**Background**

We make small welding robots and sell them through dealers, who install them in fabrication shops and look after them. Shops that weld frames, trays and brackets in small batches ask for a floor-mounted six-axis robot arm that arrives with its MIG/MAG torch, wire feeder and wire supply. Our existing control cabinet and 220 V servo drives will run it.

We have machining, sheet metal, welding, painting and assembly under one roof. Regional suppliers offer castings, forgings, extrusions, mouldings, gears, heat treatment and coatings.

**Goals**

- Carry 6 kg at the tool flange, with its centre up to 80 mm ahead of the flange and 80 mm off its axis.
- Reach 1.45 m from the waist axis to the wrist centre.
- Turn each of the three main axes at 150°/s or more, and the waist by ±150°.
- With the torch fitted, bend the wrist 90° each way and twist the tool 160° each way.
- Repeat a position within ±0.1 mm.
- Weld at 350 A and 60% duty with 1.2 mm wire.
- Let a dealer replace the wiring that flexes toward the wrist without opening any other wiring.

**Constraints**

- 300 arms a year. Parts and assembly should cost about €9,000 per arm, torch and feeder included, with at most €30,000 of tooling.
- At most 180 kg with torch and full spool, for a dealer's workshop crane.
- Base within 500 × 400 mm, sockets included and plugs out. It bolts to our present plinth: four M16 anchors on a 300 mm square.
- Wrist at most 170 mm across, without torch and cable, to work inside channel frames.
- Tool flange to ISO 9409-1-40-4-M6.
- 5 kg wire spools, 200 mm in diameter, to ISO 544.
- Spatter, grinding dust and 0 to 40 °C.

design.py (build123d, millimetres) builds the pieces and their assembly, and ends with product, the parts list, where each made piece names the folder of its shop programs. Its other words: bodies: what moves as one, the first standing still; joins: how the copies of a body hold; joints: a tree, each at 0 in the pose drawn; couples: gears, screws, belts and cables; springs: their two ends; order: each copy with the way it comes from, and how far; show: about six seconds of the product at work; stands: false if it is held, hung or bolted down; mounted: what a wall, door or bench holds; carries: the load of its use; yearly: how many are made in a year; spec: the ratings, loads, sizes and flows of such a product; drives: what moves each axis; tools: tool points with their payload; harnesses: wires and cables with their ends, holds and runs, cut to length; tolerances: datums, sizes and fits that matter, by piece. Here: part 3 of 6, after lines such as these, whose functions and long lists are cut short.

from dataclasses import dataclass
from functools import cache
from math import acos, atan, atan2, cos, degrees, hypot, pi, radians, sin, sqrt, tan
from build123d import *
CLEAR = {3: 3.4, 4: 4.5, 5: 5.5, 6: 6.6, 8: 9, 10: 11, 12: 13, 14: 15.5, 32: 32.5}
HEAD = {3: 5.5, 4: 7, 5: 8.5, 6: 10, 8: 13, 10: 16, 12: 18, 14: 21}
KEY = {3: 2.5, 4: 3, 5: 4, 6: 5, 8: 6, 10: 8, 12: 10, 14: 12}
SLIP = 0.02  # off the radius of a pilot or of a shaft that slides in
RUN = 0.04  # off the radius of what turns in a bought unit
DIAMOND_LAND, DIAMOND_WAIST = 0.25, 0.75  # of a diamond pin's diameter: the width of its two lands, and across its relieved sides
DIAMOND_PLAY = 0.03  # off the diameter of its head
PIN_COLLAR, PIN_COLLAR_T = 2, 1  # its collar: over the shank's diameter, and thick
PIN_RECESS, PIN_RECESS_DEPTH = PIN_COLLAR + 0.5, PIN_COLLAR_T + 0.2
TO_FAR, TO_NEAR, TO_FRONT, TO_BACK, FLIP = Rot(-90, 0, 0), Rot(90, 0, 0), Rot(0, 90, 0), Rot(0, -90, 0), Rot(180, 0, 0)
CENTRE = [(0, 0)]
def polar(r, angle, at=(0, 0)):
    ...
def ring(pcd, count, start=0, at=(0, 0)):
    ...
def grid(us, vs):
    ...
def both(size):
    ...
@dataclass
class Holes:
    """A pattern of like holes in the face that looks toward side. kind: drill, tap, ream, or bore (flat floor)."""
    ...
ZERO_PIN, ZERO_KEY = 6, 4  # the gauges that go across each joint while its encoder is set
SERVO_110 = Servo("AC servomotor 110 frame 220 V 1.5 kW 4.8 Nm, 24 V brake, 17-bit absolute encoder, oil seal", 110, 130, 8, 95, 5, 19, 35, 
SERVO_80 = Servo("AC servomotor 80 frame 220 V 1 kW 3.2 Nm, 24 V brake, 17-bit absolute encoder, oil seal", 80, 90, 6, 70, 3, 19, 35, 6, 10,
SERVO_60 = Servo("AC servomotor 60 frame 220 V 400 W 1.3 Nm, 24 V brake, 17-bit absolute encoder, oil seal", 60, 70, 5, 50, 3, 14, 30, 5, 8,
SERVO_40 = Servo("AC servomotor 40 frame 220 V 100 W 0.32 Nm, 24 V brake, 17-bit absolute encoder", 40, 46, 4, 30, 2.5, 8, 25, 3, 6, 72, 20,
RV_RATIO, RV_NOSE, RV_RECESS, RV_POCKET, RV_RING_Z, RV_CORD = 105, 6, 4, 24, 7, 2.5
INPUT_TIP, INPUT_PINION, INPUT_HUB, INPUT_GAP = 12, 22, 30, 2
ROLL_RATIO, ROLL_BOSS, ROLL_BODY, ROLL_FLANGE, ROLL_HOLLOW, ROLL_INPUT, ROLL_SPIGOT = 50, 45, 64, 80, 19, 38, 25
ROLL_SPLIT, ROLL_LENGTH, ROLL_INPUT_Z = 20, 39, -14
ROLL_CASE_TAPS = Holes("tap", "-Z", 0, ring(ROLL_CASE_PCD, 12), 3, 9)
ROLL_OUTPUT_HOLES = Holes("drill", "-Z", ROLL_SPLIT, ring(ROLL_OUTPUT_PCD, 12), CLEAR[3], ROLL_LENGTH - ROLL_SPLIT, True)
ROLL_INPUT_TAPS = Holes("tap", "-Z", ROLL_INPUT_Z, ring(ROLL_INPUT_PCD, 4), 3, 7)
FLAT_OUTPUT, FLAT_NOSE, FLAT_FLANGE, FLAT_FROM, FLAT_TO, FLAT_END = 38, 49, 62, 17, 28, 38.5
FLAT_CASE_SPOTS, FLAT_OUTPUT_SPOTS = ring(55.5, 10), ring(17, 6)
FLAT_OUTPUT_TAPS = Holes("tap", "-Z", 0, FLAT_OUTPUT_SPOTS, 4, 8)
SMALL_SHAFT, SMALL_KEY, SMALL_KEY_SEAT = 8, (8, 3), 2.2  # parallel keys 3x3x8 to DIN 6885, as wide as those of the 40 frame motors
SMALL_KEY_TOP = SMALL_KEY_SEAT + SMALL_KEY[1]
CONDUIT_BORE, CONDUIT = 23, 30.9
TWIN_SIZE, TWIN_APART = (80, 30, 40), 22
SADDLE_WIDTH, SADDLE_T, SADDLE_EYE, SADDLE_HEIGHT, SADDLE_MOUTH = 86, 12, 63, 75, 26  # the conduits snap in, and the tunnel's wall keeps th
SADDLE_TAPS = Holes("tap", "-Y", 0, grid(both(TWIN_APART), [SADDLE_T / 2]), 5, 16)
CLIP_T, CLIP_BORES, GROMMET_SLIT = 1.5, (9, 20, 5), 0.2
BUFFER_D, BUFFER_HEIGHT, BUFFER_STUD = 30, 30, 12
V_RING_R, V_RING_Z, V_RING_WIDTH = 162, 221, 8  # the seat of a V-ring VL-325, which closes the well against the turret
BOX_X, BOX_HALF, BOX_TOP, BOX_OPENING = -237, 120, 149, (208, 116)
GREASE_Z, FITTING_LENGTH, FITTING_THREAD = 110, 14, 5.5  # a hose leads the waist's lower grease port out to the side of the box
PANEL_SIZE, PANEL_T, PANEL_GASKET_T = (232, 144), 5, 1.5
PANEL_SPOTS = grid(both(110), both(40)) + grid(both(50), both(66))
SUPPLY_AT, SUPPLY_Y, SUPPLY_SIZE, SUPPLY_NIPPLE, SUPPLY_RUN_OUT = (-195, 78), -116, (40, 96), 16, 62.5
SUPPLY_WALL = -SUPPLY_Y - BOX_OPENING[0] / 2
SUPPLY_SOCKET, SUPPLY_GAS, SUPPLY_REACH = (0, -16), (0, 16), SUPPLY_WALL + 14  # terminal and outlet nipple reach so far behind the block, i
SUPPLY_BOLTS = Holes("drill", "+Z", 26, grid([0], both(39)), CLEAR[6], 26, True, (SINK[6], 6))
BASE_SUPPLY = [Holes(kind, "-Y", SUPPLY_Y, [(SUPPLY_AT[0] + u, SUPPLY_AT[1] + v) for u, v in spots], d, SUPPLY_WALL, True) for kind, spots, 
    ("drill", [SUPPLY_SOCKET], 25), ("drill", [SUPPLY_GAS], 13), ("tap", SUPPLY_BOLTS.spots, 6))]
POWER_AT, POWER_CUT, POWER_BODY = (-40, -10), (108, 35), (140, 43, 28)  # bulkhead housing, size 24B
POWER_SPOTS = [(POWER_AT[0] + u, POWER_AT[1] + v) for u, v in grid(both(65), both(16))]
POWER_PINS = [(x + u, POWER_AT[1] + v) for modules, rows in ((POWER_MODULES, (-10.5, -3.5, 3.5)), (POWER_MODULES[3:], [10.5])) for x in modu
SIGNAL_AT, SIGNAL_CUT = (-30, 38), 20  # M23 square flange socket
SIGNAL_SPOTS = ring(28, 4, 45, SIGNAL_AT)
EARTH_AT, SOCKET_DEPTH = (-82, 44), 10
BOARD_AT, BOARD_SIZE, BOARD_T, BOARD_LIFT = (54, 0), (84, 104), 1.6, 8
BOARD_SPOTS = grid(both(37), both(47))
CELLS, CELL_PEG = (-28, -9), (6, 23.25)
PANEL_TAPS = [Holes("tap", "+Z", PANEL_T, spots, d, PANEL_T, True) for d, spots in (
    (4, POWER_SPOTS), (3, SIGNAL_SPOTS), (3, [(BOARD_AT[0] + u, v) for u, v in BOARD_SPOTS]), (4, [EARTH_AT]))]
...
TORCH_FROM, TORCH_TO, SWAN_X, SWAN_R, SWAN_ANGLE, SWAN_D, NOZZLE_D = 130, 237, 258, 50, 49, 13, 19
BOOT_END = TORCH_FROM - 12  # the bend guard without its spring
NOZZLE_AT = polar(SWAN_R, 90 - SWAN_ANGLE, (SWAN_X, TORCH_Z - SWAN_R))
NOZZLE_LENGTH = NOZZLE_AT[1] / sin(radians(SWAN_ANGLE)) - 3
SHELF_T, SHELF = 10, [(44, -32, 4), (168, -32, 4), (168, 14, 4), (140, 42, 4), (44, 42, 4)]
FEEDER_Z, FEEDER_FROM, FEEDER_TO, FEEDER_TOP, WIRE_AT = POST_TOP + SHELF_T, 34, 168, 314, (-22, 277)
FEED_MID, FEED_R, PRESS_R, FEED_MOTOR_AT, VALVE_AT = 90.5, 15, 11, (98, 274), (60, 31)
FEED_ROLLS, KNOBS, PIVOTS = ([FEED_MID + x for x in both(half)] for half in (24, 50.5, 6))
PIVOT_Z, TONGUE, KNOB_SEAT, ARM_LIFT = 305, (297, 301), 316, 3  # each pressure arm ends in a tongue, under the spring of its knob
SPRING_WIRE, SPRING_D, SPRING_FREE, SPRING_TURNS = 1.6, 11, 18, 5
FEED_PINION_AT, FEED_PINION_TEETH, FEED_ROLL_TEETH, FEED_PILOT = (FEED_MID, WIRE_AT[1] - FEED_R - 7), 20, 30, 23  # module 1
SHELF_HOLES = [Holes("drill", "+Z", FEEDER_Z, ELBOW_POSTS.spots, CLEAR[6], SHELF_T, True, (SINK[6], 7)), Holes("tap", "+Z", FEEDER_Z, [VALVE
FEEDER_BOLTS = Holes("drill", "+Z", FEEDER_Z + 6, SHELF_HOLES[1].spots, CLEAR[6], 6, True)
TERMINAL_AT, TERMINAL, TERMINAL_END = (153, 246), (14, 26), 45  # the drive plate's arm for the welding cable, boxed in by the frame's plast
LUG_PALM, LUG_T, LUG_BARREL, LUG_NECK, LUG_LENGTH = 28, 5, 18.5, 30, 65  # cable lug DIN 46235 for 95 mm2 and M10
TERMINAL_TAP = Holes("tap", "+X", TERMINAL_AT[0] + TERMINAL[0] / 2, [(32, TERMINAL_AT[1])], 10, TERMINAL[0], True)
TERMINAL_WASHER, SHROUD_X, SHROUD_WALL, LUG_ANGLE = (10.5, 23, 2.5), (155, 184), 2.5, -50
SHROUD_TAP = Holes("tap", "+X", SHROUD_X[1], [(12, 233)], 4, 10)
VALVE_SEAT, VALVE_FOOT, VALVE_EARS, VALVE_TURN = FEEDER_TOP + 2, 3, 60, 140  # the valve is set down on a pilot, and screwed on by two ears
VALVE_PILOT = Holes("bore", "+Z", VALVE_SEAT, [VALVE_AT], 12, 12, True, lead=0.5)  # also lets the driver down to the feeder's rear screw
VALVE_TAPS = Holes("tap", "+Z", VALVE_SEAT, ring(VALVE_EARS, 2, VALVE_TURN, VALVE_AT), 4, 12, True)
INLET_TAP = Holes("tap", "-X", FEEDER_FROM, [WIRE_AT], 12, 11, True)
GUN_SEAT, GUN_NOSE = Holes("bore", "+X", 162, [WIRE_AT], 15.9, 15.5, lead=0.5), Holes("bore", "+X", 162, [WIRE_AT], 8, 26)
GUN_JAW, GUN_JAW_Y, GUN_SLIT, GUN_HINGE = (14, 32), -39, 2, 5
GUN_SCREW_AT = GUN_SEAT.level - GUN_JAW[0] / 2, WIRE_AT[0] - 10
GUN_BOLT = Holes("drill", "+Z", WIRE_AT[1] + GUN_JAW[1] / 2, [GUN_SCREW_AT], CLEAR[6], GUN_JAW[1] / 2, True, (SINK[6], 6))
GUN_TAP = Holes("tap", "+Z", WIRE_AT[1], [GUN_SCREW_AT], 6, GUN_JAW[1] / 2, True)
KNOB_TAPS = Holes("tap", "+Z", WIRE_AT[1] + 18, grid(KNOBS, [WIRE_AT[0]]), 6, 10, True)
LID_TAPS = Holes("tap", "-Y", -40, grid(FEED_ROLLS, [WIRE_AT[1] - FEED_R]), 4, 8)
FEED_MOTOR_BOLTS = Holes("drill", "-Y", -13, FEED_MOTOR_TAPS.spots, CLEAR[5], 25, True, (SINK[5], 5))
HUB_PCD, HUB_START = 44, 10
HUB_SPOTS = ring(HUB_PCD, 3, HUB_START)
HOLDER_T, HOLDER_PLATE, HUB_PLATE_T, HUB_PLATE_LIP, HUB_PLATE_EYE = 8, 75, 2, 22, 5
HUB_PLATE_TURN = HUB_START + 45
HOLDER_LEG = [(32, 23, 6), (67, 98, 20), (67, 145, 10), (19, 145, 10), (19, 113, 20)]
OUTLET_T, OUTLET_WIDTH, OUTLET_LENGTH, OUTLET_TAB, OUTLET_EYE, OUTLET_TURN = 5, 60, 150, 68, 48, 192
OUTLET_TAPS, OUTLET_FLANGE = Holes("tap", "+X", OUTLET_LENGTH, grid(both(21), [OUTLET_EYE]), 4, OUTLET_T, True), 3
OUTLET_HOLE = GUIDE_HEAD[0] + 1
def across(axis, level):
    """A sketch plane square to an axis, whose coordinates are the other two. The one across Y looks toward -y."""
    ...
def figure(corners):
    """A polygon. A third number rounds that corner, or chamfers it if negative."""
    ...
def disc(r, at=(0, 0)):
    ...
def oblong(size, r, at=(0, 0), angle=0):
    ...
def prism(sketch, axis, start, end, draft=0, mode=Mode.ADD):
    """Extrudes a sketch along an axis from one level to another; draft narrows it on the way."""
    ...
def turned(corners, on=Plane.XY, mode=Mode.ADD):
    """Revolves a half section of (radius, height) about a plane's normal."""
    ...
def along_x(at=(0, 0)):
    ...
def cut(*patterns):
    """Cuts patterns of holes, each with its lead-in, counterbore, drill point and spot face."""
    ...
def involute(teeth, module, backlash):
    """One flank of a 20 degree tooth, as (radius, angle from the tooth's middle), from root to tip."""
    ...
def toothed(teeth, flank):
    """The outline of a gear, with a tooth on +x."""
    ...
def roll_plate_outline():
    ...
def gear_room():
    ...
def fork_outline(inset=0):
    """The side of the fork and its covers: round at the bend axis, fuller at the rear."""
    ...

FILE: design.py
# ---------------------------------------------------------------- milled and turned pieces


def body_outline(end=BODY_END):
    with BuildSketch() as sketch:
        add(figure([(0, -BODY_HALF), (end, -BODY_HALF), (end, BODY_HALF), (0, BODY_HALF)]))
        Circle(BODY_HALF)
    return sketch.sketch


def groove_section(groove, side=1):
    """The half section of a circlip's groove, which is open outward on a shaft and, with side -1, inward in a bore."""
    r, z, width = groove
    return [(r, z), (r + side, z), (r + side, z + width), (r, z + width)]


def make_wrist_body():
    with BuildPart() as body:
        prism(body_outline(), "Y", -BODY_HALF, BODY_HALF)
        fillet([e for f in body.faces().filter_by(Axis.Y) for e in f.edges() if e.center().X < BODY_END - 1], BODY_EDGE)
        cut(*BODY_NEAR, *BODY_FAR, *BODY_FRONT, MITRE_ROOM, BODY_PLUGS)
        turned(groove_section(BORE_GROOVE, -1), along_x(), Mode.SUBTRACT)
    return body.part


def cap_outline():
    return oblong((2 * BODY_HALF, 2 * BODY_HALF), BODY_EDGE)


def zero_slot():
    return oblong((ZERO_KEY, 14), 1.6, (0, ZERO_SLOT_R + 7))


def make_wrist_cap():
    with BuildPart() as cap:
        extrude(cap_outline(), CAP_T)
        chamfer(cap.edges().group_by(Axis.Z)[-1], CAP_EDGE)
        cut(*CAP_HOLES)
        prism(zero_slot(), "Z", CAP_T - CAP_SLOT_DEPTH, CAP_T, mode=Mode.SUBTRACT)
    return cap.part


def make_roll_motor_plate():
    with BuildPart() as plate:
        prism(roll_plate_outline(), "X", ROLL_PLATE_X, ROLL_PLATE_SEAT)
        cut(*ROLL_PLATE_HOLES, ROLL_PLATE_SEAL)
    return plate.part

def make_feeder_shelf():
    with BuildPart() as shelf:
        prism(figure(SHELF), "Z", POST_TOP, FEEDER_Z)
        cut(*SHELF_HOLES)
    return shelf.part


def make_torch_bracket():
    with BuildPart() as bracket:
        prism(figure(TORCH_BRACKET), "Y", -BRACKET_HALF, BRACKET_HALF)
        cut(*BRACKET_HOLES, *BRACKET_PINS, *BRACKET_RECESSES, BRACKET_SIDE_HOLE)
    return bracket.part


def clamp_outline():
    with BuildSketch() as sketch:
        add(figure([(-BRACKET_HALF, CLAMP_Z - 8, 1), (BRACKET_HALF, CLAMP_Z - 8, 1), (BRACKET_HALF, TORCH_Z), (-BRACKET_HALF, TORCH_Z)]))
        add(disc(CLAMP_R, (0, TORCH_Z)))
        fillet(sketch.vertices().filter_by_position(Axis.Y, PINCH_Z, TORCH_Z - 1), 8)
    return sketch.sketch


def torch_keyway():
    return oblong((TORCH_KEY, 12), 1.6, (0, TORCH_Z + TORCH_SEAT / 2 - 2.5))


def make_torch_clamp():
    with BuildPart() as clamp:
        prism(clamp_outline(), "X", CLAMP_X, CLAMP_X + CLAMP_T)
        cut(*CLAMP_HOLES, *PINCH_HOLES, CLAMP_PINS)
        prism(torch_keyway(), "X", CLAMP_X, CLAMP_X + TORCH_KEY_LENGTH + 1, mode=Mode.SUBTRACT)
        slit = [(-SLIT / 2, TORCH_Z), (-SLIT / 2, SLIT_END, SLIT / 2), (CLAMP_R, SLIT_END), (CLAMP_R, SLIT_END + SIDE_SLIT), (SLIT / 2, SLIT_END + SIDE_SLIT), (SLIT / 2, TORCH_Z)]
        prism(figure(slit), "X", CLAMP_X, CLAMP_X + CLAMP_T, mode=Mode.SUBTRACT)
    return clamp.part


def collar_notch():
    return oblong((ZERO_KEY, 14), 1.6, (0, TUBE_R + 3))


def tube_slot():
    return oblong((ZERO_KEY, 16), 1.6, (0, ROLL_SLOT_END - 8))


def make_roll_collar():
    with BuildPart() as collar:
        turned(COLLAR_OUT + COLLAR_IN[::-1])
        cut(COLLAR_HOLES)
        prism(collar_notch(), "Z", COLLAR_END - ROLL_SLOT_DEPTH, COLLAR_END, mode=Mode.SUBTRACT)
    return collar.part


def make_forearm_tube():
    with BuildPart() as tube:
        turned(TUBE_OUT + TUBE_IN[::-1])
        cut(TUBE_ROOT, *TUBE_TIP, TUBE_DOWEL)
        prism(tube_slot(), "Y", TUBE_R - ROLL_SLOT_DEPTH, TUBE_R, mode=Mode.SUBTRACT)
    return tube.part


def make_guard_tube():
    with BuildPart() as guard:
        turned(GUARD_OUT + GUARD_IN[::-1])
    return guard.part


def make_roll_wheel():
    with BuildPart() as wheel:
        turned(WHEEL_OUT + WHEEL_IN[::-1])
        extrude(toothed(WHEEL_TEETH, involute(WHEEL_TEETH, GEAR_MODULE, BACKLASH)), WHEEL_WIDTH, mode=Mode.INTERSECT)
        cut(WHEEL_HOLES)
    return wheel.part


def make_roll_pinion():
    with BuildPart() as pinion:
        turned(PINION_OUT + PINION_IN[::-1])
        extrude(toothed(PINION_TEETH, involute(PINION_TEETH, GEAR_MODULE, BACKLASH)), PINION_WIDTH + PINION_HUB, mode=Mode.INTERSECT)
        Box(KEYWAY_TOP, SERVO_60.key, PINION_WIDTH + PINION_HUB, align=(Align.MIN, Align.CENTER, Align.MIN), mode=Mode.SUBTRACT)
        cut(PINION_TAP)
    return pinion.part


def make_trunnion():
    with BuildPart() as trunnion:
        turned(TRUNNION_OUT + TRUNNION_IN[::-1])
        turned(groove_section(CIRCLIP_GROOVE), mode=Mode.SUBTRACT)
        cut(TRUNNION_HOLES)
    return trunnion.part


def solid_section(outside):
    return [(0, outside[0][1]), *outside, (0, outside[-1][1])]


def small_keys(*heights, length=SMALL_KEY[0], mode=Mode.ADD):
    """Round-ended keys, or their seats, on the +x side of an 8 mm shaft."""
    with BuildSketch() as sketch:
        with Locations(grid([0], heights)):
            SlotOverall(length, SMALL_KEY[1], rotation=90)
    prism(sketch.sketch, "X", SMALL_KEY_SEAT, SMALL_KEY_TOP if mode == Mode.ADD else SMALL_SHAFT, mode=mode)


def small_keyway(length):
    prism(figure([(x, y) for x, side in ((0, 1), (SMALL_KEY_TOP + 0.2, -1)) for y in both(side * SMALL_KEY[1] / 2)]), "Z", 0, length, mode=Mode.SUBTRACT)


def make_key():
    with BuildPart() as key:
        small_keys(0)
    return key.part


def make_cross_shaft():
    with BuildPart() as shaft:
        turned(solid_section(CROSS_OUT))
        small_keys(MITRE_KEY_Z, PULLEY_KEY_Z, mode=Mode.SUBTRACT)
    return shaft.part


def make_twist_shaft():
    with BuildPart() as shaft:
        turned(solid_section(TWIST_OUT))
        turned(groove_section(SMALL_GROOVE), mode=Mode.SUBTRACT)
        small_keys(MITRE_KEY_Z, mode=Mode.SUBTRACT)
        cut(TWIST_SOCKET)
        small_keys(TWIST_END, length=2 * (TWIST_END - TWIST_SLOT), mode=Mode.SUBTRACT)
    return shaft.part


def make_tool_flange():
    with BuildPart() as flange:
        turned(FLANGE_OUT + FLANGE_IN[::-1])
        cut(*FLANGE_HOLES)
        prism(zero_slot(), "Z", FLANGE_OUT[0][1], FLANGE_OUT[0][1] + FLANGE_SLOT_DEPTH, mode=Mode.SUBTRACT)
    return flange.part


def make_sensor_adapter():
    with BuildPart() as adapter:
        turned(ADAPTER_OUT + ADAPTER_IN[::-1])
        cut(*ADAPTER_HOLES, ADAPTER_RECESS)
    return adapter.part


# ---------------------------------------------------------------- sheet pieces and the board


def pierce(spots, d):
    with Locations(spots):
        Circle(d / 2, mode=Mode.SUBTRACT)


def panel_blank():
    with BuildSketch() as sketch:
        RectangleRounded(*PANEL_SIZE, 6)
        add(oblong(POWER_CUT, 3, POWER_AT), mode=Mode.SUBTRACT)
        pierce([SIGNAL_AT], SIGNAL_CUT)
        pierce(PANEL_SPOTS, CLEAR[5])
    return sketch.sketch


def make_connector_panel():
    with BuildPart() as panel:
        extrude(panel_blank(), PANEL_T)
        cut(*PANEL_TAPS)
    return panel.part


def panel_gasket_blank():
    with BuildSketch() as sketch:
        RectangleRounded(*PANEL_SIZE, 6)
        add(oblong(BOX_OPENING, 8), mode=Mode.SUBTRACT)
        pierce(PANEL_SPOTS, CLEAR[5])
    return sketch.sketch


def make_panel_gasket():
    with BuildPart() as gasket:
        extrude(panel_gasket_blank(), PANEL_GASKET_T)
    return gasket.part


def roll_gasket_blank():
    with BuildSketch() as sketch:
        add(roll_plate_outline())
        add(gear_room(), mode=Mode.SUBTRACT)
        for holes in (GEAR_CASE_TAPS, GEAR_CASE_DOWELS, GEAR_CASE_MOTOR):
            pierce(holes.spots, CLEAR[round(holes.d)])
    return sketch.sketch


def make_roll_gasket():
    with BuildPart() as gasket:
        extrude(roll_gasket_blank(), ROLL_GASKET_T)
    return gasket.part


def saddle_blank():
    half, mouth, throat = SADDLE_WIDTH / 2, SADDLE_MOUTH / 2, SADDLE_HEIGHT - 4
    with BuildSketch() as sketch:
        add(figure([(-half, 0), (half, 0), (half, SADDLE_HEIGHT, 3), (-half, SADDLE_HEIGHT, 3)]))
        pierce(grid(both(TWIN_APART), [SADDLE_EYE]), CONDUIT)
        with Locations(grid(both(TWIN_APART), [0])):
            add(figure([(mouth, SADDLE_EYE), (mouth, throat), (mouth + 2, SADDLE_HEIGHT), (-mouth - 2, SADDLE_HEIGHT), (-mouth, throat), (-mouth, SADDLE_EYE)]), mode=Mode.SUBTRACT)
    return sketch.sketch


def make_conduit_saddle():
    with BuildPart() as saddle:
        extrude(saddle_blank(), SADDLE_T)
        cut(SADDLE_TAPS)
    return saddle.part


def hatch_blank():
    with BuildSketch() as sketch:
        RectangleRounded(*HATCH, 8)
        pierce(HATCH_SPOTS + SADDLE_SPOTS, CLEAR[5])
    return sketch.sketch


def make_arm_hatch():
    with BuildPart() as hatch:
        extrude(hatch_blank(), HATCH_T)
    return hatch.part


def gland_blank():
    """The gland stays on the harness, and slides into a slot."""
    with BuildSketch() as sketch:
        with Locations((0, GLAND_PLATE[1] - GLAND_PLATE[0])):
            Circle(GLAND_PLATE[0])
        add(figure(GLAND_PLATE_EDGE), mode=Mode.INTERSECT)
        SlotCenterPoint((0, -20), (0, 0), CLEAR[GLAND_THREAD], mode=Mode.SUBTRACT)
        pierce(GLAND_SPOTS, CLEAR[4])
    return sketch.sketch


def make_gland_plate():
    with BuildPart() as plate:
        extrude(gland_blank(), GLAND_PLATE_T)
    return plate.part


def neck_plate_blank():
    with BuildSketch() as sketch:
        Circle(REGISTER_R + 0.5)
        pierce(CENTRE, NECK_EYE)
        pierce([s[::-1] for s in FORK_PLATE.spots], CLEAR[3])  # two pins keep it from turning
    return sketch.sketch


def make_neck_plate():
    with BuildPart() as plate:
        extrude(neck_plate_blank(), NECK_PLATE_T)
    return plate.part


def motor_plate_blank():
    with BuildSketch() as sketch:
        RectangleRounded(SERVO_40.square, SERVO_40.square, 4)
        add(oblong((LEDGE[0], 2 * LEDGE_Z + LEDGE[1] + 1), 5, (LEDGE_X, 0)))
        pierce(CENTRE, SERVO_40.pilot + 0.3)
        with Locations(grid([LEDGE_X], both(LEDGE_Z))):
            SlotOverall(MOTOR_SLOT, CLEAR[4], mode=Mode.SUBTRACT)
    return sketch.sketch


def make_wrist_motor_plate():
    with BuildPart() as plate:
        extrude(motor_plate_blank(), MOTOR_PLATE_T)
        cut(MOTOR_PLATE_TAPS)
    return plate.part


def cover_blank(hole=COVER_HOLE):
    with BuildSketch() as sketch:
        add(fork_outline())
        pierce(COVER_SPOTS, hole)
    return sketch.sketch


def make_wrist_cover():
    with BuildPart() as cover:
        extrude(cover_blank(), COVER_T)
    return cover.part


def make_twist_cover():
    with BuildPart() as cover:
        extrude(cover_blank(TWIST_COVER_HOLE), COVER_T)
        extrude(fork_outline(DISH_INSET - COVER_T), FAR_SHIFT + COVER_T)
        fillet(cover.edges().group_by(Axis.Z)[-1], 3 + COVER_T)
        with BuildPart(mode=Mode.SUBTRACT) as hollow:
            extrude(fork_outline(DISH_INSET), FAR_SHIFT)
            fillet(hollow.edges().group_by(Axis.Z)[-1], 3)
    return cover.part


def gasket_blank():
    with BuildSketch() as sketch:
        add(cover_blank())
        add(fork_outline(GASKET_WIDTH), mode=Mode.SUBTRACT)
    return sketch.sketch


def make_wrist_gasket():
    with BuildPart() as gasket:
        extrude(gasket_blank(), GASKET_T)
    return gasket.part


def holder_blank():
    corners = ring(sqrt(2) * HOLDER_PLATE, 4, HUB_START + 90)
    with BuildSketch() as sketch:
        add(figure([(*corner, 3) for corner in corners] + HOLDER_LEG))
        pierce(HUB_SPOTS, CLEAR[6])
        pierce([(x - SPOOL_AT[0], SPOOL_AT[1] - z) for x, z in TURRET_SPOOL.spots], CLEAR[8])
    return sketch.sketch


def make_spool_holder():
    with BuildPart() as holder:
        extrude(holder_blank(), HOLDER_T)
    return holder.part


def hub_plate_holes():
    pierce(ring(HUB_PCD, 3, HUB_PLATE_TURN - HUB_START), CLEAR[6])
    pierce(CENTRE, HUB_PLATE_EYE)


def make_hub_plate():
    t, half = HUB_PLATE_T, HOLDER_PLATE / 2
    with BuildPart() as plate:
        with BuildSketch():
            Rectangle(HOLDER_PLATE, HOLDER_PLATE)
            hub_plate_holes()
        extrude(amount=HUB_PLATE_LIP)
        prism(figure([(-half, 0), (half, 0, 2 * t), (half, HUB_PLATE_LIP), (half - t, HUB_PLATE_LIP), (half - t, t, t), (-half, t)]), "Y", -half, half, mode=Mode.INTERSECT)
    return plate.part


def outlet_spots():
    return ring(HUB_PCD, 3, HUB_START - OUTLET_TURN)


def make_outlet_arm():
    t, half = OUTLET_T, OUTLET_WIDTH / 2
    with BuildPart() as arm:
        prism(figure([(-half, 0), (OUTLET_LENGTH, 0, 2 * t), (OUTLET_LENGTH, OUTLET_TAB), (OUTLET_LENGTH - t, OUTLET_TAB), (OUTLET_LENGTH - t, t, t), (-half, t)]), "Y", -half, half)
        with BuildSketch():
            with Locations(outlet_spots()):
                Circle(CLEAR[6] / 2)
        extrude(amount=t, mode=Mode.SUBTRACT)
        with BuildSketch(across("X", OUTLET_LENGTH - t)):
            add(disc(OUTLET_HOLE / 2, (0, OUTLET_EYE)))
        extrude(amount=t, mode=Mode.SUBTRACT)
        cut(OUTLET_TAPS)
    return arm.part


def make_battery_board():
    with BuildPart() as board:
        with BuildSketch():
            Rectangle(*BOARD_SIZE)
            pierce(BOARD_SPOTS, 3.2)
            pierce([(x + side * CELL_PEG[0], side * CELL_PEG[1]) for x, side in grid(CELLS, both(1))], 2.65)
        extrude(amount=BOARD_T)
    return board.part


# ---------------------------------------------------------------- bought drives


def tube(bore, outside, start, end, at=(0, 0), axis="Z"):
    """Adds a ring, or a rod if it has no bore."""
    with BuildSketch() as sketch:
        add(disc(outside / 2, at))
        if bore:
            add(disc(bore / 2, at), mode=Mode.SUBTRACT)
    prism(sketch.sketch, axis, start, end)


def hexagon(flats_across):
    with BuildSketch() as sketch:
        RegularPolygon(flats_across / 2, 6, major_radius=False)
    return sketch.sketch


def make_ring(bore, outside, length):
    with BuildPart() as part:
        tube(bore, outside, 0, length)
    return part.part


def servo_section(motor, ribs=0):
    """A square with a flute for each flange screw, and grooves between cooling ribs."""
    side, room = motor.square, HEAD[motor.screw] / 2 + 0.7
    with BuildSketch() as sketch:
        RectangleRounded(side, side, side / 10)
        for u, v in motor.spots():
            add(oblong((side, side), room, tuple(w + (side / 2 - room) * w / abs(w) for w in (u, v))), mode=Mode.SUBTRACT)
        if ribs:
            with PolarLocations(side / 2, 4), GridLocations(0, side / 11, 1, ribs):
                Rectangle(3, side / 28, mode=Mode.SUBTRACT)
    return sketch.sketch


def servo_socket(motor, which):
    x, y, z = motor.sockets()[which]
    if not motor.small:
        prism(oblong(((25, 25), (18, 18))[which], 3, (y, z)), "X", motor.square / 2 - 2, x - 5)
        tube(0, (17, 12)[which], x - 5, x, (y, z), "X")
    else:
        with Locations((x, y + 0.5, z)):
            Box(8, 1 - 2 * y - motor.square, 12, align=(Align.MIN, Align.CENTER, Align.CENTER))


def make_servo_stator(motor):
    with BuildPart() as stator:
        extrude(oblong((motor.square, motor.square), motor.square / 10), motor.flange)
        prism(servo_section(motor, 0 if motor.small else 5), "Z", motor.flange, motor.stator)
        turned([(0, 0), (motor.pilot / 2 - SLIP, 0), (motor.pilot / 2 - SLIP, -motor.pilot_height, -0.5), (0, -motor.pilot_height)])
        for which in (0, 1) if motor.small else (0,):
            servo_socket(motor, which)
        r, gap = motor.shaft / 2 + RUN, motor.square / 4 + 0.5
        turned([(0, -motor.pilot_height), (r, -motor.pilot_height), (r, motor.flange + 4), (gap, motor.flange + 4), (gap, motor.stator - 8), (r, motor.stator - 8), (r, motor.stator), (0, motor.stator)], mode=Mode.SUBTRACT)
        cut(motor_screws(motor))
    return stator.part


def motor_screws(motor):
    return Holes("drill", "+Z", motor.flange, motor.spots(), CLEAR[motor.screw], motor.flange, True)


def shaft_tap(motor):
    return Holes("tap", "-Z", -motor.shaft_length, CENTRE, 6, 16)


def make_servo_rotor(motor):
    r, magnets = motor.shaft / 2, motor.square / 4
    with BuildPart() as rotor:
        turned(solid_section([(r, -motor.shaft_length, -0.5), (r, motor.flange + 4.1), (magnets, motor.flange + 4.1), (magnets, motor.stator - 8.1), (r, motor.stator - 8.1), (r, motor.stator + motor.brake + 6)]))
        if motor.small:
            small_keys(8 - motor.shaft_length, length=14)
        else:
            with Locations((r, 0, -motor.shaft_length / 2 - 2)):
                Box(2 * KEY_RISE, motor.key, motor.shaft_length - 10)
        if motor.shaft > 14:
            cut(shaft_tap(motor))
    return rotor.part


def make_servo_brake(motor):
    with BuildPart() as brake:
        prism(servo_section(motor), "Z", motor.stator, motor.stator + motor.brake)
        prism(disc(motor.shaft / 2 + RUN), "Z", motor.stator, motor.stator + motor.brake, mode=Mode.SUBTRACT)
    return brake.part


def make_servo_encoder(motor):
    start = motor.stator + motor.brake
    with BuildPart() as encoder:
        prism(servo_section(motor), "Z", start, start + motor.encoder - 2)
        prism(disc(0.38 * motor.square), "Z", start + motor.encoder - 2, start + motor.encoder, 30)
        if not motor.small:
            servo_socket(motor, 1)
        prism(disc(motor.shaft / 2 + 0.5), "Z", start, start + 7, mode=Mode.SUBTRACT)
    return encoder.part


def case_screws(rv):
    return Holes("drill", "-Z", rv.flange_from, rv.spots(), CLEAR[rv.screw], rv.flange_to - rv.flange_from, True)


def carrier_taps(rv):
    return Holes("tap", "-Z", 0, rv.bolts(), rv.bolt, rv.bolt + 10)


def groove_r(rv):
    return rv.pilot / 2 - 0.8 * RV_CORD


def make_reducer_case(rv):
    bore, pilot, z = rv.output / 2 + RUN, rv.pilot / 2 - SLIP, rv.flange_to + RV_RING_Z
    with BuildPart() as case:
        turned([(bore, RV_NOSE), (pilot - 1, RV_NOSE, -1), (pilot - 1, rv.flange_from), (rv.flange / 2, rv.flange_from, -1), (rv.flange / 2, rv.flange_to, -1), (pilot, rv.flange_to),
                (pilot, z - 1.7), (groove_r(rv), z - 1.7), (groove_r(rv), z + 1.7), (pilot, z + 1.7), (pilot, rv.length, -1), (bore, rv.length),
                (bore, rv.flange_to), (bore + 4, rv.flange_to), (bore + 4, rv.flange_from), (bore, rv.flange_from)])
        cut(case_screws(rv))
    return case.part


def make_reducer_carrier(rv):
    r, hub = rv.output / 2 - SLIP, rv.motor_at - 44
    with BuildPart() as carrier:
        turned([(INPUT_PINION / 2 + RUN, 0), (r, 0, -1), (r, rv.flange_from + RUN), (r + 4, rv.flange_from + RUN), (r + 4, rv.flange_to - RUN), (r, rv.flange_to - RUN), (r, rv.length),
                (INPUT_HUB / 2 + 2, rv.length), (INPUT_HUB / 2 + 2, hub), (INPUT_PINION / 2 + RUN, hub)])
        cut(carrier_taps(rv))
    return carrier.part


def make_input_gear(rv):
    tip, hub_end = rv.motor_at - SERVO_80.shaft_length, rv.motor_at - SERVO_110.pilot_height - INPUT_GAP
    with BuildPart() as gear:
        turned([(CLEAR[6] / 2, INPUT_TIP), (INPUT_PINION / 2, INPUT_TIP, -1), (INPUT_PINION / 2, INPUT_TIP + 14), (9, INPUT_TIP + 18), (9, tip - 10), (INPUT_HUB / 2, tip - 5),
                (INPUT_HUB / 2, hub_end), (SERVO_80.shaft / 2, hub_end), (SERVO_80.shaft / 2, tip), (CLEAR[6] / 2, tip)])
        with Locations((0, 0, tip)):
            Box(SERVO_80.shaft / 2 + KEY_RISE + 0.3, SERVO_80.key, SERVO_80.shaft_length, align=(Align.MIN, Align.CENTER, Align.MIN), mode=Mode.SUBTRACT)
    return gear.part


def make_o_ring(bore, cord):
    with BuildPart() as part:
        Torus((bore + cord) / 2, cord / 2)
    return part.part


def make_roll_reducer_case():
    bore = ROLL_INPUT / 2 + RUN
    with BuildPart() as case:
        turned([(bore, -6), (ROLL_BOSS / 2 - SLIP, -6, -0.5), (ROLL_BOSS / 2 - SLIP, 0), (ROLL_BODY / 2, 0, -0.5), (ROLL_BODY / 2, ROLL_SPLIT - 0.5), (27, ROLL_SPLIT - 0.5),
                (27, ROLL_SPLIT + 4), (30, ROLL_SPLIT + 4), (30, ROLL_SPLIT + 12), (bore + 2, ROLL_SPLIT + 12), (bore + 2, 6), (bore, 6)])
        cut(ROLL_CASE_TAPS)
    return case.part


def make_roll_reducer_output():
    bore = ROLL_SPIGOT / 2 + RUN
    with BuildPart() as output:
        turned([(27 + RUN, ROLL_SPLIT), (ROLL_FLANGE / 2 - 0.2, ROLL_SPLIT), (ROLL_FLANGE / 2 - 0.2, ROLL_LENGTH), (REGISTER_R - SLIP, ROLL_LENGTH), (REGISTER_R - SLIP, ROLL_LENGTH + SPIGOT, -0.5), (bore, ROLL_LENGTH + SPIGOT),
                (bore, ROLL_SPLIT + 12 + RUN), (30 + RUN, ROLL_SPLIT + 12 + RUN), (30 + RUN, ROLL_SPLIT + 4 - RUN), (27 + RUN, ROLL_SPLIT + 4 - RUN)])
        cut(ROLL_OUTPUT_HOLES)
    return output.part


def make_roll_wave_generator():
    r, spigot = ROLL_INPUT / 2, ROLL_SPIGOT / 2
    with BuildPart() as generator:
        turned([(ROLL_HOLLOW / 2, ROLL_INPUT_Z - 8), (spigot - SLIP, ROLL_INPUT_Z - 8, -0.5), (spigot - SLIP, ROLL_INPUT_Z), (r, ROLL_INPUT_Z), (r, 6.1), (r + 2, 6.1), (r + 2, ROLL_SPLIT + 12),
                (spigot, ROLL_SPLIT + 12), (spigot, ROLL_LENGTH + SPIGOT), (ROLL_HOLLOW / 2, ROLL_LENGTH + SPIGOT)])
        cut(ROLL_INPUT_TAPS)
    return generator.part


def make_wrist_reducer_case():
    bore, r = FLAT_OUTPUT / 2 + RUN, SMALL_SHAFT / 2 + RUN
    with BuildPart() as case:
        turned([(bore, 3), (FLAT_NOSE / 2 - SLIP, 3, -0.5), (FLAT_NOSE / 2 - SLIP, FLAT_FROM), (FLAT_FLANGE / 2 - SLIP, FLAT_FROM, -0.3), (FLAT_FLANGE / 2 - SLIP, FLAT_TO, -0.3),
                (r, FLAT_TO), (r, 22), (bore, 22), (bore, 13), (bore + 2, 13), (bore + 2, 7), (bore, 7)])
        cut(Holes("drill", "+Z", FLAT_TO, FLAT_CASE_SPOTS, CLEAR[3], FLAT_TO - FLAT_FROM, True))
    return case.part


def make_wrist_reducer_output():
    r = FLAT_OUTPUT / 2 - SLIP
    with BuildPart() as output:
        turned([(0, 0), (r, 0, -0.5), (r, 7 + RUN), (r + 2, 7 + RUN), (r + 2, 13 - RUN), (r, 13 - RUN), (r, 21.5), (18 + RUN, 21.5), (18 + RUN, 14), (0, 14)])
        cut(FLAT_OUTPUT_TAPS)
    return output.part


def make_wrist_wave_generator():
    with BuildPart() as generator:
        turned(solid_section([(18, 14.1), (18, 21.9), (SMALL_SHAFT / 2, 21.9), (SMALL_SHAFT / 2, FLAT_END, -0.5)]))
        small_keys(FLAT_END - 5)
    return generator.part


def make_pulley(flanged):
    """The motors' pulleys have no outer flange, so that a slack belt slides off."""
    (low, high), rim = PULLEY_FACE, 13.5 if flanged else PULLEY_R - 1.4
    with BuildPart() as pulley:
        turned([(SMALL_SHAFT / 2, 0), (5.2, 0), (5.2, 0.5), (13.5, 0.5), (13.5, low), (PULLEY_R, low), (PULLEY_R, high), (rim, high), (rim, PULLEY_LENGTH), (SMALL_SHAFT / 2, PULLEY_LENGTH)])
        with BuildSketch(Plane.XY.offset(low)):
            with PolarLocations(PULLEY_R - 0.3, PULLEY_TEETH):
                Circle(0.95)
        extrude(amount=high - low, mode=Mode.SUBTRACT)
        small_keyway(PULLEY_LENGTH)
        cut(PULLEY_TAP)
    return pulley.part


def make_belt(span):
    """Round a pulley at the origin and one at x = span. Its teeth are left off"""
    with BuildPart() as belt:
        with BuildSketch():
            with Locations((span / 2, 0)):
                SlotCenterToCenter(span, 2 * PULLEY_R + 2.4)
                SlotCenterToCenter(span, 2 * PULLEY_R, mode=Mode.SUBTRACT)
        extrude(amount=BELT_WIDTH)
    return belt.part


def make_mitre_gear():
    """Its pitch cone's apex lies at the origin; the flanks are those of the spur gear on its back cone."""
    r, slant = MITRE_TEETH / 2, sqrt(2)
    flank = [(tan(pi / 4 + atan(v / (r * slant) - 1)), a * slant) for v, a in involute(MITRE_TEETH * slant, 1, 0.1)]
    with BuildPart() as gear:
        loft([Plane.XY.offset(z) * toothed(MITRE_TEETH, [(z * k, a) for k, a in flank]) for z in (7, 14)])
        turned([(0, 9.4), (7.6, 9.4), (9, 8), (r + 0.7, r - 0.7), (r - 1.5, r + 1.5), (0, r + 1.5)], mode=Mode.INTERSECT)
        turned([(0, r + 1.5), (10, r + 1.5), (10, MITRE_BACK - 0.5), (5.2, MITRE_BACK - 0.5), (5.2, MITRE_BACK), (0, MITRE_BACK)])
        prism(disc(SMALL_SHAFT / 2), "Z", 0, MITRE_BACK, mode=Mode.SUBTRACT)
        small_keyway(MITRE_BACK)
        cut(MITRE_TAP)
    return gear.part


def make_bearing_ring(size, outer):
    bore, outside, width = size
    parting = bore + 0.32 * (outside - bore)
    return make_ring(parting + 2 * RUN, outside, width) if outer else make_ring(bore, parting, width)

def make_lip_seal(size):
    """Drawn free: its lip is under the shaft's size, and its rubber rim 0.3 over the seat."""
    width = size[2]
    lip, rim, wall = size[0] / 2 - width / 20, size[1] / 2 + 0.15, width / 4
    with BuildPart() as seal:
        turned([(rim, 0), (rim, width), (lip + wall / 2, width), (lip, 1.5 * wall), (lip, wall), (lip + wall, wall / 2), (lip + 1.5 * wall, width - wall), (rim - wall, width - wall), (rim - wall, 0)])
    return seal.part


def make_v_ring():
    """Drawn a little into its seat and its track."""
    with BuildPart() as seal:
        turned([(V_RING_R + r, z) for r, z in ((-0.15, 0), (5, 0), (6, 3.4), (2, 3.6), (6.5, V_RING_WIDTH - 0.6), (5.8, V_RING_WIDTH + 0.3), (-0.15, 4.6))])
    return seal.part


# ---------------------------------------------------------------- bought fasteners and fittings


@cache
def make_screw(standard, d, length):
    with BuildPart() as screw:
        shank = [(0, -length), (d / 2, -length, -min(0.12 * d, 0.6)), (d / 2, 0)]
        if standard == "ISO4762":
            turned([*shank, (HEAD[d] / 2, 0), (HEAD[d] / 2, d, -d / 10), (0, d)])
            prism(hexagon(KEY[d]), "Z", d, 0.45 * d, mode=Mode.SUBTRACT)
        elif standard in ("ISO7380", "stepped"):
            head = min(0.95 * d, 5.25)
            if standard == "stepped":
                head, shank[-1:] = 3.2, [(d / 2, -COVER_T - GASKET_GAP), (COVER_SHOULDER / 2, -COVER_T - GASKET_GAP), (COVER_SHOULDER / 2, 0)]
            turned([*shank, (head, 0), (head, 0.08 * d), (0.9 * head, 0.22 * d), (0.4 * head, 0.55 * d), (0, 0.55 * d)])
            prism(hexagon(0.62 * d), "Z", 0.55 * d, 0.2 * d, mode=Mode.SUBTRACT)
        else:
            turned([*shank, (0, 0)])
            prism(hexagon(d / 2), "Z", 0, -d / 2, mode=Mode.SUBTRACT)
    return screw.part


def make_dowel(d, length):
    with BuildPart() as dowel:
        turned(solid_section([(d / 2, 0, -d / 10), (d / 2, length, -d / 10)]))
    return dowel.part


def make_diamond_pin(d, length, sunk):
    """A collared pin whose head is relieved along x, and bears on two lands."""
    head, collar, end = (d - DIAMOND_PLAY) / 2, (d + PIN_COLLAR) / 2, -d / 10
    seat = sunk - PIN_RECESS_DEPTH
    root = seat + PIN_COLLAR_T
    side = [polar(d / 2, -degrees(acos(DIAMOND_LAND))), (DIAMOND_WAIST * d / 2, 0), polar(d / 2, degrees(acos(DIAMOND_LAND)))]
    with BuildPart() as pin:
        turned(solid_section([(d / 2, 0, end), (d / 2, seat), (collar, seat), (collar, root), (head, root), (head, length, end)]))
        with BuildSketch(Plane.XY.offset(root)):
            Polygon((side[0][0], -d), (d, -d), (d, d), (side[0][0], d), *side[::-1], align=None)
            mirror(about=Plane.YZ)
        extrude(amount=length - root, mode=Mode.SUBTRACT)
    return pin.part


def make_circlip(groove, size):
    (r, _, width), (rim, gap) = groove, size
    with BuildPart() as clip:
        tube(*sorted((2 * r, rim)), 0, width - CIRCLIP_PLAY)
        Box(20, gap, 6, align=(Align.MIN, Align.CENTER, Align.CENTER), mode=Mode.SUBTRACT)
    return clip.part


def spacer_tap(d, length):
    return Holes("tap", "+Z", length, CENTRE, d, 3 * d - 4)


def make_spacer(d, length, stud):
    with BuildPart() as spacer:
        extrude(hexagon(HEAD[d]), length)
        tube(0, d, 0, -stud)
        cut(spacer_tap(d, length))
    return spacer.part


def make_nut(d, flats_across, height):
    with BuildPart() as nut:
        extrude(hexagon(flats_across), height)
        Hole(d / 2)
    return nut.part


def make_hose_fitting():
    with BuildPart() as fitting:
        extrude(hexagon(11), FITTING_LENGTH - 3)
        turned(solid_section([(4, -FITTING_THREAD, -0.6), (4, 0), (5, 0), (5, FITTING_LENGTH)]))
        Hole(2)
    return fitting.part


def make_clamp_half(size, bores, bolts):
    """The upper half of a split clamp. The lower one is the same, turned over."""
    with BuildPart() as clamp:
        prism(oblong(size[:2], 5), "Z", size[2] / 2, size[2])
        for x in bores:
            prism(disc(CONDUIT / 2, (x, size[2] / 2)), "Y", *both(size[1]), mode=Mode.SUBTRACT)
        cut(bolts)
    return clamp.part


def halves(frames, size):
    return [frame * half for frame in frames for half in (Pos(0, 0, size[2]) * FLIP, Location())]


def make_stop_roller(roller):
    core, top = roller.core / 2 - SLIP, roller.height + 1
    with BuildPart() as stop:
        turned(solid_section([(roller.thread / 2, -roller.length, -1), (roller.thread / 2, -roller.shank), (core, -roller.shank), (core, 1), (roller.tyre / 2, 1, 2), (roller.tyre / 2, top, 2)]))
        prism(hexagon(10), "Z", top, top - 8, mode=Mode.SUBTRACT)
    return stop.part


def make_buffer():
    with BuildPart() as buffer:
        turned(solid_section([(4, -BUFFER_STUD, -0.6), (4, 0), (BUFFER_D / 2, 0), (BUFFER_D / 2, BUFFER_HEIGHT, 8)]))
    return buffer.part


def make_conduit_gland():
    with BuildPart() as gland:
        prism(hexagon(36), "Z", 0, -7)
        turned(solid_section([(17.8, -28, 2), (17.8, -7), (GLAND_THREAD / 2, -7), (GLAND_THREAD / 2, 8)]))
        turned(solid_section([(CONDUIT / 2, -28), (CONDUIT / 2, -3), (GLAND_BORE / 2, -3), (GLAND_BORE / 2, 8)]), mode=Mode.SUBTRACT)
    return gland.part


def make_cable_bush(bore):
    """Slit, so that it goes round a harness that is in its hole already."""
    r, top = TURRET_CABLE.d / 2 + 0.3, TURRET_CABLE.depth
    with BuildPart() as bush:
        turned([(r - 3, 0), (r, 0, -1), (r, top), (r + 3, top), (r + 3, top + 3, 1), (r - 5, top + 3, 1), (bore / 2, top - 1, 3), (bore / 2, top - 7, 3)])
        Box(2 * r, GROMMET_SLIT, 4 * top, align=(Align.MIN, Align.CENTER, Align.CENTER), mode=Mode.SUBTRACT)
    return bush.part


def make_grommet(bore, hole, sheet):
    r, eye, lip = bore / 2, hole / 2, hole / 2 + 1.2
    with BuildPart() as grommet:
        turned([(r, -3, 1), (lip, -3, 2), (lip, 0), (eye, 0), (eye, sheet), (lip, sheet), (lip, sheet + 3, 2), (r, sheet + 3, 1)])
        Box(hole, GROMMET_SLIT, hole, align=(Align.MIN, Align.CENTER, Align.CENTER), mode=Mode.SUBTRACT)
    return grommet.part


def make_guard_bush():
    """Slit, and drawn a little into the guard tube, whose bore closes it on the wrist's harness."""
    r, seat = WRIST_BUNDLE / 2, GUARD_IN[0][0] + 0.2
    with BuildPart() as bush:
        turned([(r + 2, -1.5), (seat + 2.5, -1.5, 0.5), (seat + 2.5, 0), (seat, 0), (seat, GUARD_BUSH, -0.8), (r, GUARD_BUSH, 0.8), (r, 3, 4)])
        Box(2 * seat, GROMMET_SLIT, 4 * GUARD_BUSH, align=(Align.MIN, Align.CENTER, Align.CENTER), mode=Mode.SUBTRACT)
    return bush.part


def clip_eye(d):
    return d / 2 + 8, 0, d / 2 + CLIP_T


def make_cable_clip(d):
    x, _, z = clip_eye(d)
    with BuildPart() as clip:
        prism(figure([(-6, -6, 4), (x, -6), (x, 6), (-6, 6, 4)]), "Z", 0, 2 * CLIP_T)
        prism(disc(z, (x, z)), "Y", -6, 6)
        prism(disc(d / 2, (x, z)), "Y", -6, 6, mode=Mode.SUBTRACT)
        prism(disc(CLEAR[5] / 2), "Z", 0, 2 * CLIP_T, mode=Mode.SUBTRACT)
    return clip.part


def make_power_socket():
    with BuildPart() as socket:
        extrude(oblong(POWER_BODY[:2], 4, POWER_AT), 4)
        extrude(oblong((120, POWER_BODY[1]), 4, POWER_AT), POWER_BODY[2])
        prism(oblong((113, 36), 2, POWER_AT), "Z", POWER_BODY[2], 12, mode=Mode.SUBTRACT)
        prism(oblong((104, 33), 3, POWER_AT), "Z", 0, -SOCKET_DEPTH)
        with Locations([(*pin, 12) for pin in POWER_PINS]):
            Cylinder(1.25, 10, align=(Align.CENTER, Align.CENTER, Align.MIN))
        cut(Holes("drill", "+Z", 4, POWER_SPOTS, CLEAR[4], 4, True))
    return socket.part


def make_signal_socket():
    with BuildPart() as socket:
        extrude(oblong((26, 26), 3, SIGNAL_AT), 3)
        tube(18, 22, 3, 22, SIGNAL_AT)
        tube(0, SIGNAL_CUT - 0.4, 0, -SOCKET_DEPTH, SIGNAL_AT)
        cut(Holes("drill", "+Z", 3, SIGNAL_SPOTS, CLEAR[3], 3, True))
    return socket.part


def make_supply_block():
    """Outside: a 13 mm socket to EN 60974-12 and the gas inlet. Inside: the cable's screw terminal, and the gas way's own outlet nipple."""
    top = SUPPLY_BOLTS.level
    with BuildPart() as block:
        extrude(oblong(SUPPLY_SIZE, 5), top)
        tube(0, BASE_SUPPLY[0].d - 1, -SUPPLY_REACH, top + 6, SUPPLY_SOCKET)
        prism(disc(6.5, SUPPLY_SOCKET), "Z", top + 6, 6, mode=Mode.SUBTRACT)
        prism(disc(3, (SUPPLY_SOCKET[1], 7 - SUPPLY_REACH)), "X", -7, -15, mode=Mode.SUBTRACT)  # a key reaches the terminal's screw through the panel's opening
        tube(0, BASE_SUPPLY[1].d - 1, -SUPPLY_WALL - 2, 0, SUPPLY_GAS)
        tube(0, 8, top, top + SUPPLY_NIPPLE, SUPPLY_GAS)
        tube(0, 5, -SUPPLY_REACH, 0, SUPPLY_GAS)
        prism(disc(2.5, SUPPLY_GAS), "Z", top + SUPPLY_NIPPLE, 0, mode=Mode.SUBTRACT)
        prism(disc(1.5, SUPPLY_GAS), "Z", 0, -SUPPLY_REACH, mode=Mode.SUBTRACT)
        cut(SUPPLY_BOLTS)
    return block.part


# ---------------------------------------------------------------- bought welding equipment


def make_shock_sensor():
    with BuildPart() as sensor:
        turned(solid_section([(SENSOR_R, SENSOR_FROM, -0.5), (SENSOR_R, 158), (20, 169), (11.5, 170), (11.5, SENSOR_TO)]))
        tube(0, 2 * (ADAPTER_IN[-1][0] - SLIP), SENSOR_FROM, SENSOR_FROM - 3)
        with BuildSketch(Plane.XY.offset(SENSOR_FROM + SENSOR_FOOT + 4)):
            with PolarLocations(SENSOR_R + 3, 8, 30):
                Rectangle(10, 30)
        extrude(amount=30, mode=Mode.SUBTRACT)
        tube(0, 8, 20, SENSOR_SOCKET[1], (0, SENSOR_SOCKET[2]), "Y")
        cut(SENSOR_BOLTS, SENSOR_TAPS, SENSOR_PINS, SENSOR_PORT)
    return sensor.part


def make_torch_body():
    with BuildPart() as body:
        turned([(2.5, TORCH_FROM), (TORCH_D / 2, TORCH_FROM, -1), (TORCH_D / 2, CLAMP_X), (TORCH_SEAT / 2, CLAMP_X), (TORCH_SEAT / 2, TORCH_TO, -1),
                (SWAN_D / 2, TORCH_TO), (SWAN_D / 2, TORCH_TO - 30), (2.5, TORCH_TO - 30)])
        prism(oblong((4, TORCH_KEY - 0.01), 0.5, (-TORCH_SEAT / 2, 0)), "Z", CLAMP_X, CLAMP_X + TORCH_KEY_LENGTH)
    return body.part


def make_torch_boot():
    with BuildPart() as boot:
        turned([(2.5, BOOT_END), (9.5, BOOT_END), (TORCH_D / 2 - 1, TORCH_FROM), (2.5, TORCH_FROM)])
    return boot.part


def make_swan_neck():
    with BuildPart() as neck:
        with BuildLine(Plane.XZ):
            straight = Line((TORCH_TO - 30, TORCH_Z), (SWAN_X, TORCH_Z))
            TangentArc(straight @ 1, NOZZLE_AT, tangent=(1, 0))
            PolarLine(NOZZLE_AT, 60, -SWAN_ANGLE)
        with BuildSketch(across("X", TORCH_TO - 30)):
            add(disc(SWAN_D / 2, (0, TORCH_Z)))
            pierce([(0, TORCH_Z)], 6)
        sweep()
    return neck.part


def make_gas_nozzle():
    r = NOZZLE_D / 2
    with BuildPart() as nozzle:
        turned([(SWAN_D / 2, 1), (r - 1.5, 1), (r, 6), (r, 33), (r - 0.8, 34), (r, 35), (r, NOZZLE_LENGTH - 18), (r - 1, NOZZLE_LENGTH), (r - 2.2, NOZZLE_LENGTH), (r - 1.2, NOZZLE_LENGTH - 18), (r - 1.2, 48), (SWAN_D / 2, 48)])
    return nozzle.part


def make_contact_tip():
    """With its holder, whose cross holes let the gas out."""
    with BuildPart() as tip:
        turned([(2, 52), (3, 52), (3, 60), (5, 60), (5, 76), (4, 76), (4, NOZZLE_LENGTH - 8), (2.5, NOZZLE_LENGTH - 1), (0.7, NOZZLE_LENGTH - 1), (0.7, 74), (2, 72)])
        prism(disc(1, (0, 67)), "Y", -6, 6, mode=Mode.SUBTRACT)
    return tip.part


def shroud_outline(wall=0):
    """The room round the welding terminal, with the channel that keeps its lug from turning."""
    stud, length = TERMINAL_TAP.spots[0], LUG_LENGTH + 8
    with BuildSketch() as sketch:
        add(disc(LUG_PALM / 2 + 4 + wall, stud))
        add(oblong((length, LUG_PALM + 3 + 2 * wall), 0.5, polar(length / 2, LUG_ANGLE, stud), LUG_ANGLE))
        if wall > 0:
            add(disc(6, SHROUD_TAP.spots[0]))
    return sketch.sketch


def valve_foot(at=(0, 0)):
    return oblong((VALVE_EARS + 10, 12), 5, at, VALVE_TURN)


def make_feeder_frame():
    with BuildPart() as frame:
        prism(figure([(44, FEEDER_Z), (FEEDER_TO, FEEDER_Z), (FEEDER_TO, FEEDER_TOP - 6, 10), (140, FEEDER_TOP), (FEEDER_FROM, FEEDER_TOP, 6), (FEEDER_FROM, 250, 20)]), "Y", -6, 12)
        prism(figure([(44, -32), (FEEDER_TO, -32), (FEEDER_TO, 14), (142, 40), (44, 40, 4)]), "Z", FEEDER_Z, FEEDER_BOLTS.level)
        prism(oblong((44, 12), 3, (VALVE_AT[0] - 4, FEEDER_TOP - 4)), "Y", 10, 50)
        prism(valve_foot(VALVE_AT), "Z", VALVE_SEAT - VALVE_TAPS.depth, VALVE_SEAT)
        prism(shroud_outline(SHROUD_WALL), "X", *SHROUD_X)
        prism(oblong([size + 6 for size in TERMINAL], 3, TERMINAL_AT), "Y", 12, TERMINAL_END + 3)
        prism(shroud_outline(), "X", SHROUD_X[0] + SHROUD_WALL, SHROUD_X[1], mode=Mode.SUBTRACT)
        prism(oblong([size + 1 for size in TERMINAL], 2, TERMINAL_AT), "Y", -6, TERMINAL_END + 0.5, mode=Mode.SUBTRACT)
        prism(disc(FEED_PILOT / 2, FEED_PINION_AT), "Y", -6, 12, mode=Mode.SUBTRACT)
        cut(FEEDER_BOLTS, VALVE_PILOT, VALVE_TAPS, FEED_MOTOR_BOLTS, SHROUD_TAP)
    return frame.part


def make_terminal_cover():
    with BuildPart() as cover:
        prism(shroud_outline(SHROUD_WALL), "X", SHROUD_X[1], SHROUD_X[1] + SHROUD_WALL)
        prism(shroud_outline(-0.2), "X", SHROUD_X[1], SHROUD_X[1] - 1.5)
        cut(Holes("drill", "-X", SHROUD_X[1], SHROUD_TAP.spots, CLEAR[4], SHROUD_WALL, True))
    return cover.part


def make_cable_lug():
    """Its palm lies on z = 0 round the origin, and its barrel, full of strands, points to +x."""
    r, half = LUG_BARREL / 2, LUG_PALM / 2
    with BuildPart() as lug:
        extrude(figure([(-half, -half, half - 1), (half + 1, -half), (half + 1, half), (-half, half, half - 1)]), LUG_T)
        loft([across("X", half + 1) * oblong((LUG_PALM, LUG_T), 1, (0, LUG_T / 2)), across("X", LUG_NECK) * oblong((LUG_BARREL, LUG_BARREL), r - 0.5, (0, r))])
        tube(0, LUG_BARREL, LUG_NECK, LUG_LENGTH, (0, r), "X")
        prism(disc(TERMINAL_WASHER[0] / 2), "Z", 0, LUG_T, mode=Mode.SUBTRACT)
    return lug.part


def make_feed_plate():
    """The cast drive plate, with its wire guides, axles and pivots. It carries the welding current from its terminal arm to the torch connector."""
    y, z = WIRE_AT
    with BuildPart() as plate:
        prism(oblong((104, 78), 5, (91, 272)), "Y", -6, -13)
        prism(oblong((24, 44), 2, (GUN_SEAT.level - 12, TERMINAL_AT[1] + 9)), "Y", -6, -13)
        prism(oblong(TERMINAL, 2, TERMINAL_AT), "Y", -6, TERMINAL_END)
        prism(oblong(GUN_JAW, 1, (GUN_SCREW_AT[0], z)), "Y", -6, GUN_JAW_Y)
        prism(oblong((GUN_JAW[0] + 2, GUN_SLIT), 0.5, (GUN_SCREW_AT[0], z)), "Y", -6 - GUN_HINGE, GUN_JAW_Y, mode=Mode.SUBTRACT)
        for start, end in ((FEEDER_FROM, 48), (86, 95), (133, GUN_SEAT.level - GUN_SEAT.depth)):
            prism(oblong((20, 28), 3, (y + 2, z + 4)), "X", start, end)
        for x, pivot in zip(FEED_ROLLS, PIVOTS):
            tube(0, 10, -13, LID_TAPS.level, (x, z - FEED_R), "Y")
            tube(0, 13, y - 5.1, y - 7, (x, z - FEED_R), "Y")
            tube(0, 6, -13, -28, (pivot, PIVOT_Z), "Y")
            tube(0, 10, -28, -30, (pivot, PIVOT_Z), "Y")
        prism(disc(1.5, WIRE_AT), "X", FEEDER_FROM, FEEDER_TO, mode=Mode.SUBTRACT)
        prism(disc(FEED_PILOT / 2, FEED_PINION_AT), "Y", -6, -13, mode=Mode.SUBTRACT)
        cut(INLET_TAP, KNOB_TAPS, LID_TAPS, TERMINAL_TAP, FEED_MOTOR_BOLTS, GUN_SEAT, GUN_NOSE, GUN_BOLT, GUN_TAP)
    return plate.part


def make_pressure_arm(n):
    """The rear arm (0) or the front one (1)."""
    (y, z), (under, top), side = WIRE_AT, TONGUE, both(1)[n]
    axle, pivot, knob = (FEED_ROLLS[n], z + PRESS_R), (PIVOTS[n], PIVOT_Z), KNOBS[n]
    with BuildPart() as arm:
        prism(figure([(pivot[0], PIVOT_Z + 5), (pivot[0], PIVOT_Z - 5), (axle[0], z + 1, 6), (knob - 11 * side, under), (knob, under), (knob, top), (knob - 9 * side, top)]), "Y", -13.1, -16)
        tube(0, 11, -13.1, -27.9, pivot, "Y")
        tube(0, 10, -16, -28, axle, "Y")
        tube(0, 13, y - 5.1, y - 7, axle, "Y")
        prism(oblong((14, 14), 1, (knob, y)), "Z", under, top)
        prism(oblong((8, 6.4), 3, (knob, y)), "Z", under, top, mode=Mode.SUBTRACT)
        prism(disc(3 + RUN, pivot), "Y", -13, -28, mode=Mode.SUBTRACT)
    return arm.part


def make_pressure_spring():
    height = KNOB_SEAT - TONGUE[1] - SPRING_WIRE
    with BuildPart() as spring:
        with BuildLine():
            coil = Helix(height / SPRING_TURNS, height, (SPRING_D - SPRING_WIRE) / 2, (0, 0, SPRING_WIRE / 2))
        with BuildSketch(Plane(coil @ 0, z_dir=coil % 0)):
            Circle(SPRING_WIRE / 2)
        sweep(is_frenet=True)
    return spring.part


def feed_gear(teeth):
    """The teeth behind the wire's groove."""
    prism(toothed(teeth, involute(teeth, GEAR_MODULE, 0.1)), "Z", -8.5, -4)


def make_feed_roll(r, teeth=0):
    with BuildPart() as roll:
        turned(solid_section([(r - 2, -8.9 if teeth else -5.9), (r - 2, -3.5), (r, -3.5, -0.5), (r, -0.7), (r - 0.7, 0), (r, 0.7), (r, 6, -0.5), (r - 3, 6), (r - 3, 5)]))
        if teeth:
            feed_gear(teeth)
        prism(disc(5 + RUN), "Z", -9, 6, mode=Mode.SUBTRACT)
    return roll.part


def make_feed_motor_shaft():
    with BuildPart() as shaft:
        feed_gear(FEED_PINION_TEETH)
        turned(solid_section([(9, -60), (9, -50), (5, -50), (5, -8.5)]))
    return shaft.part
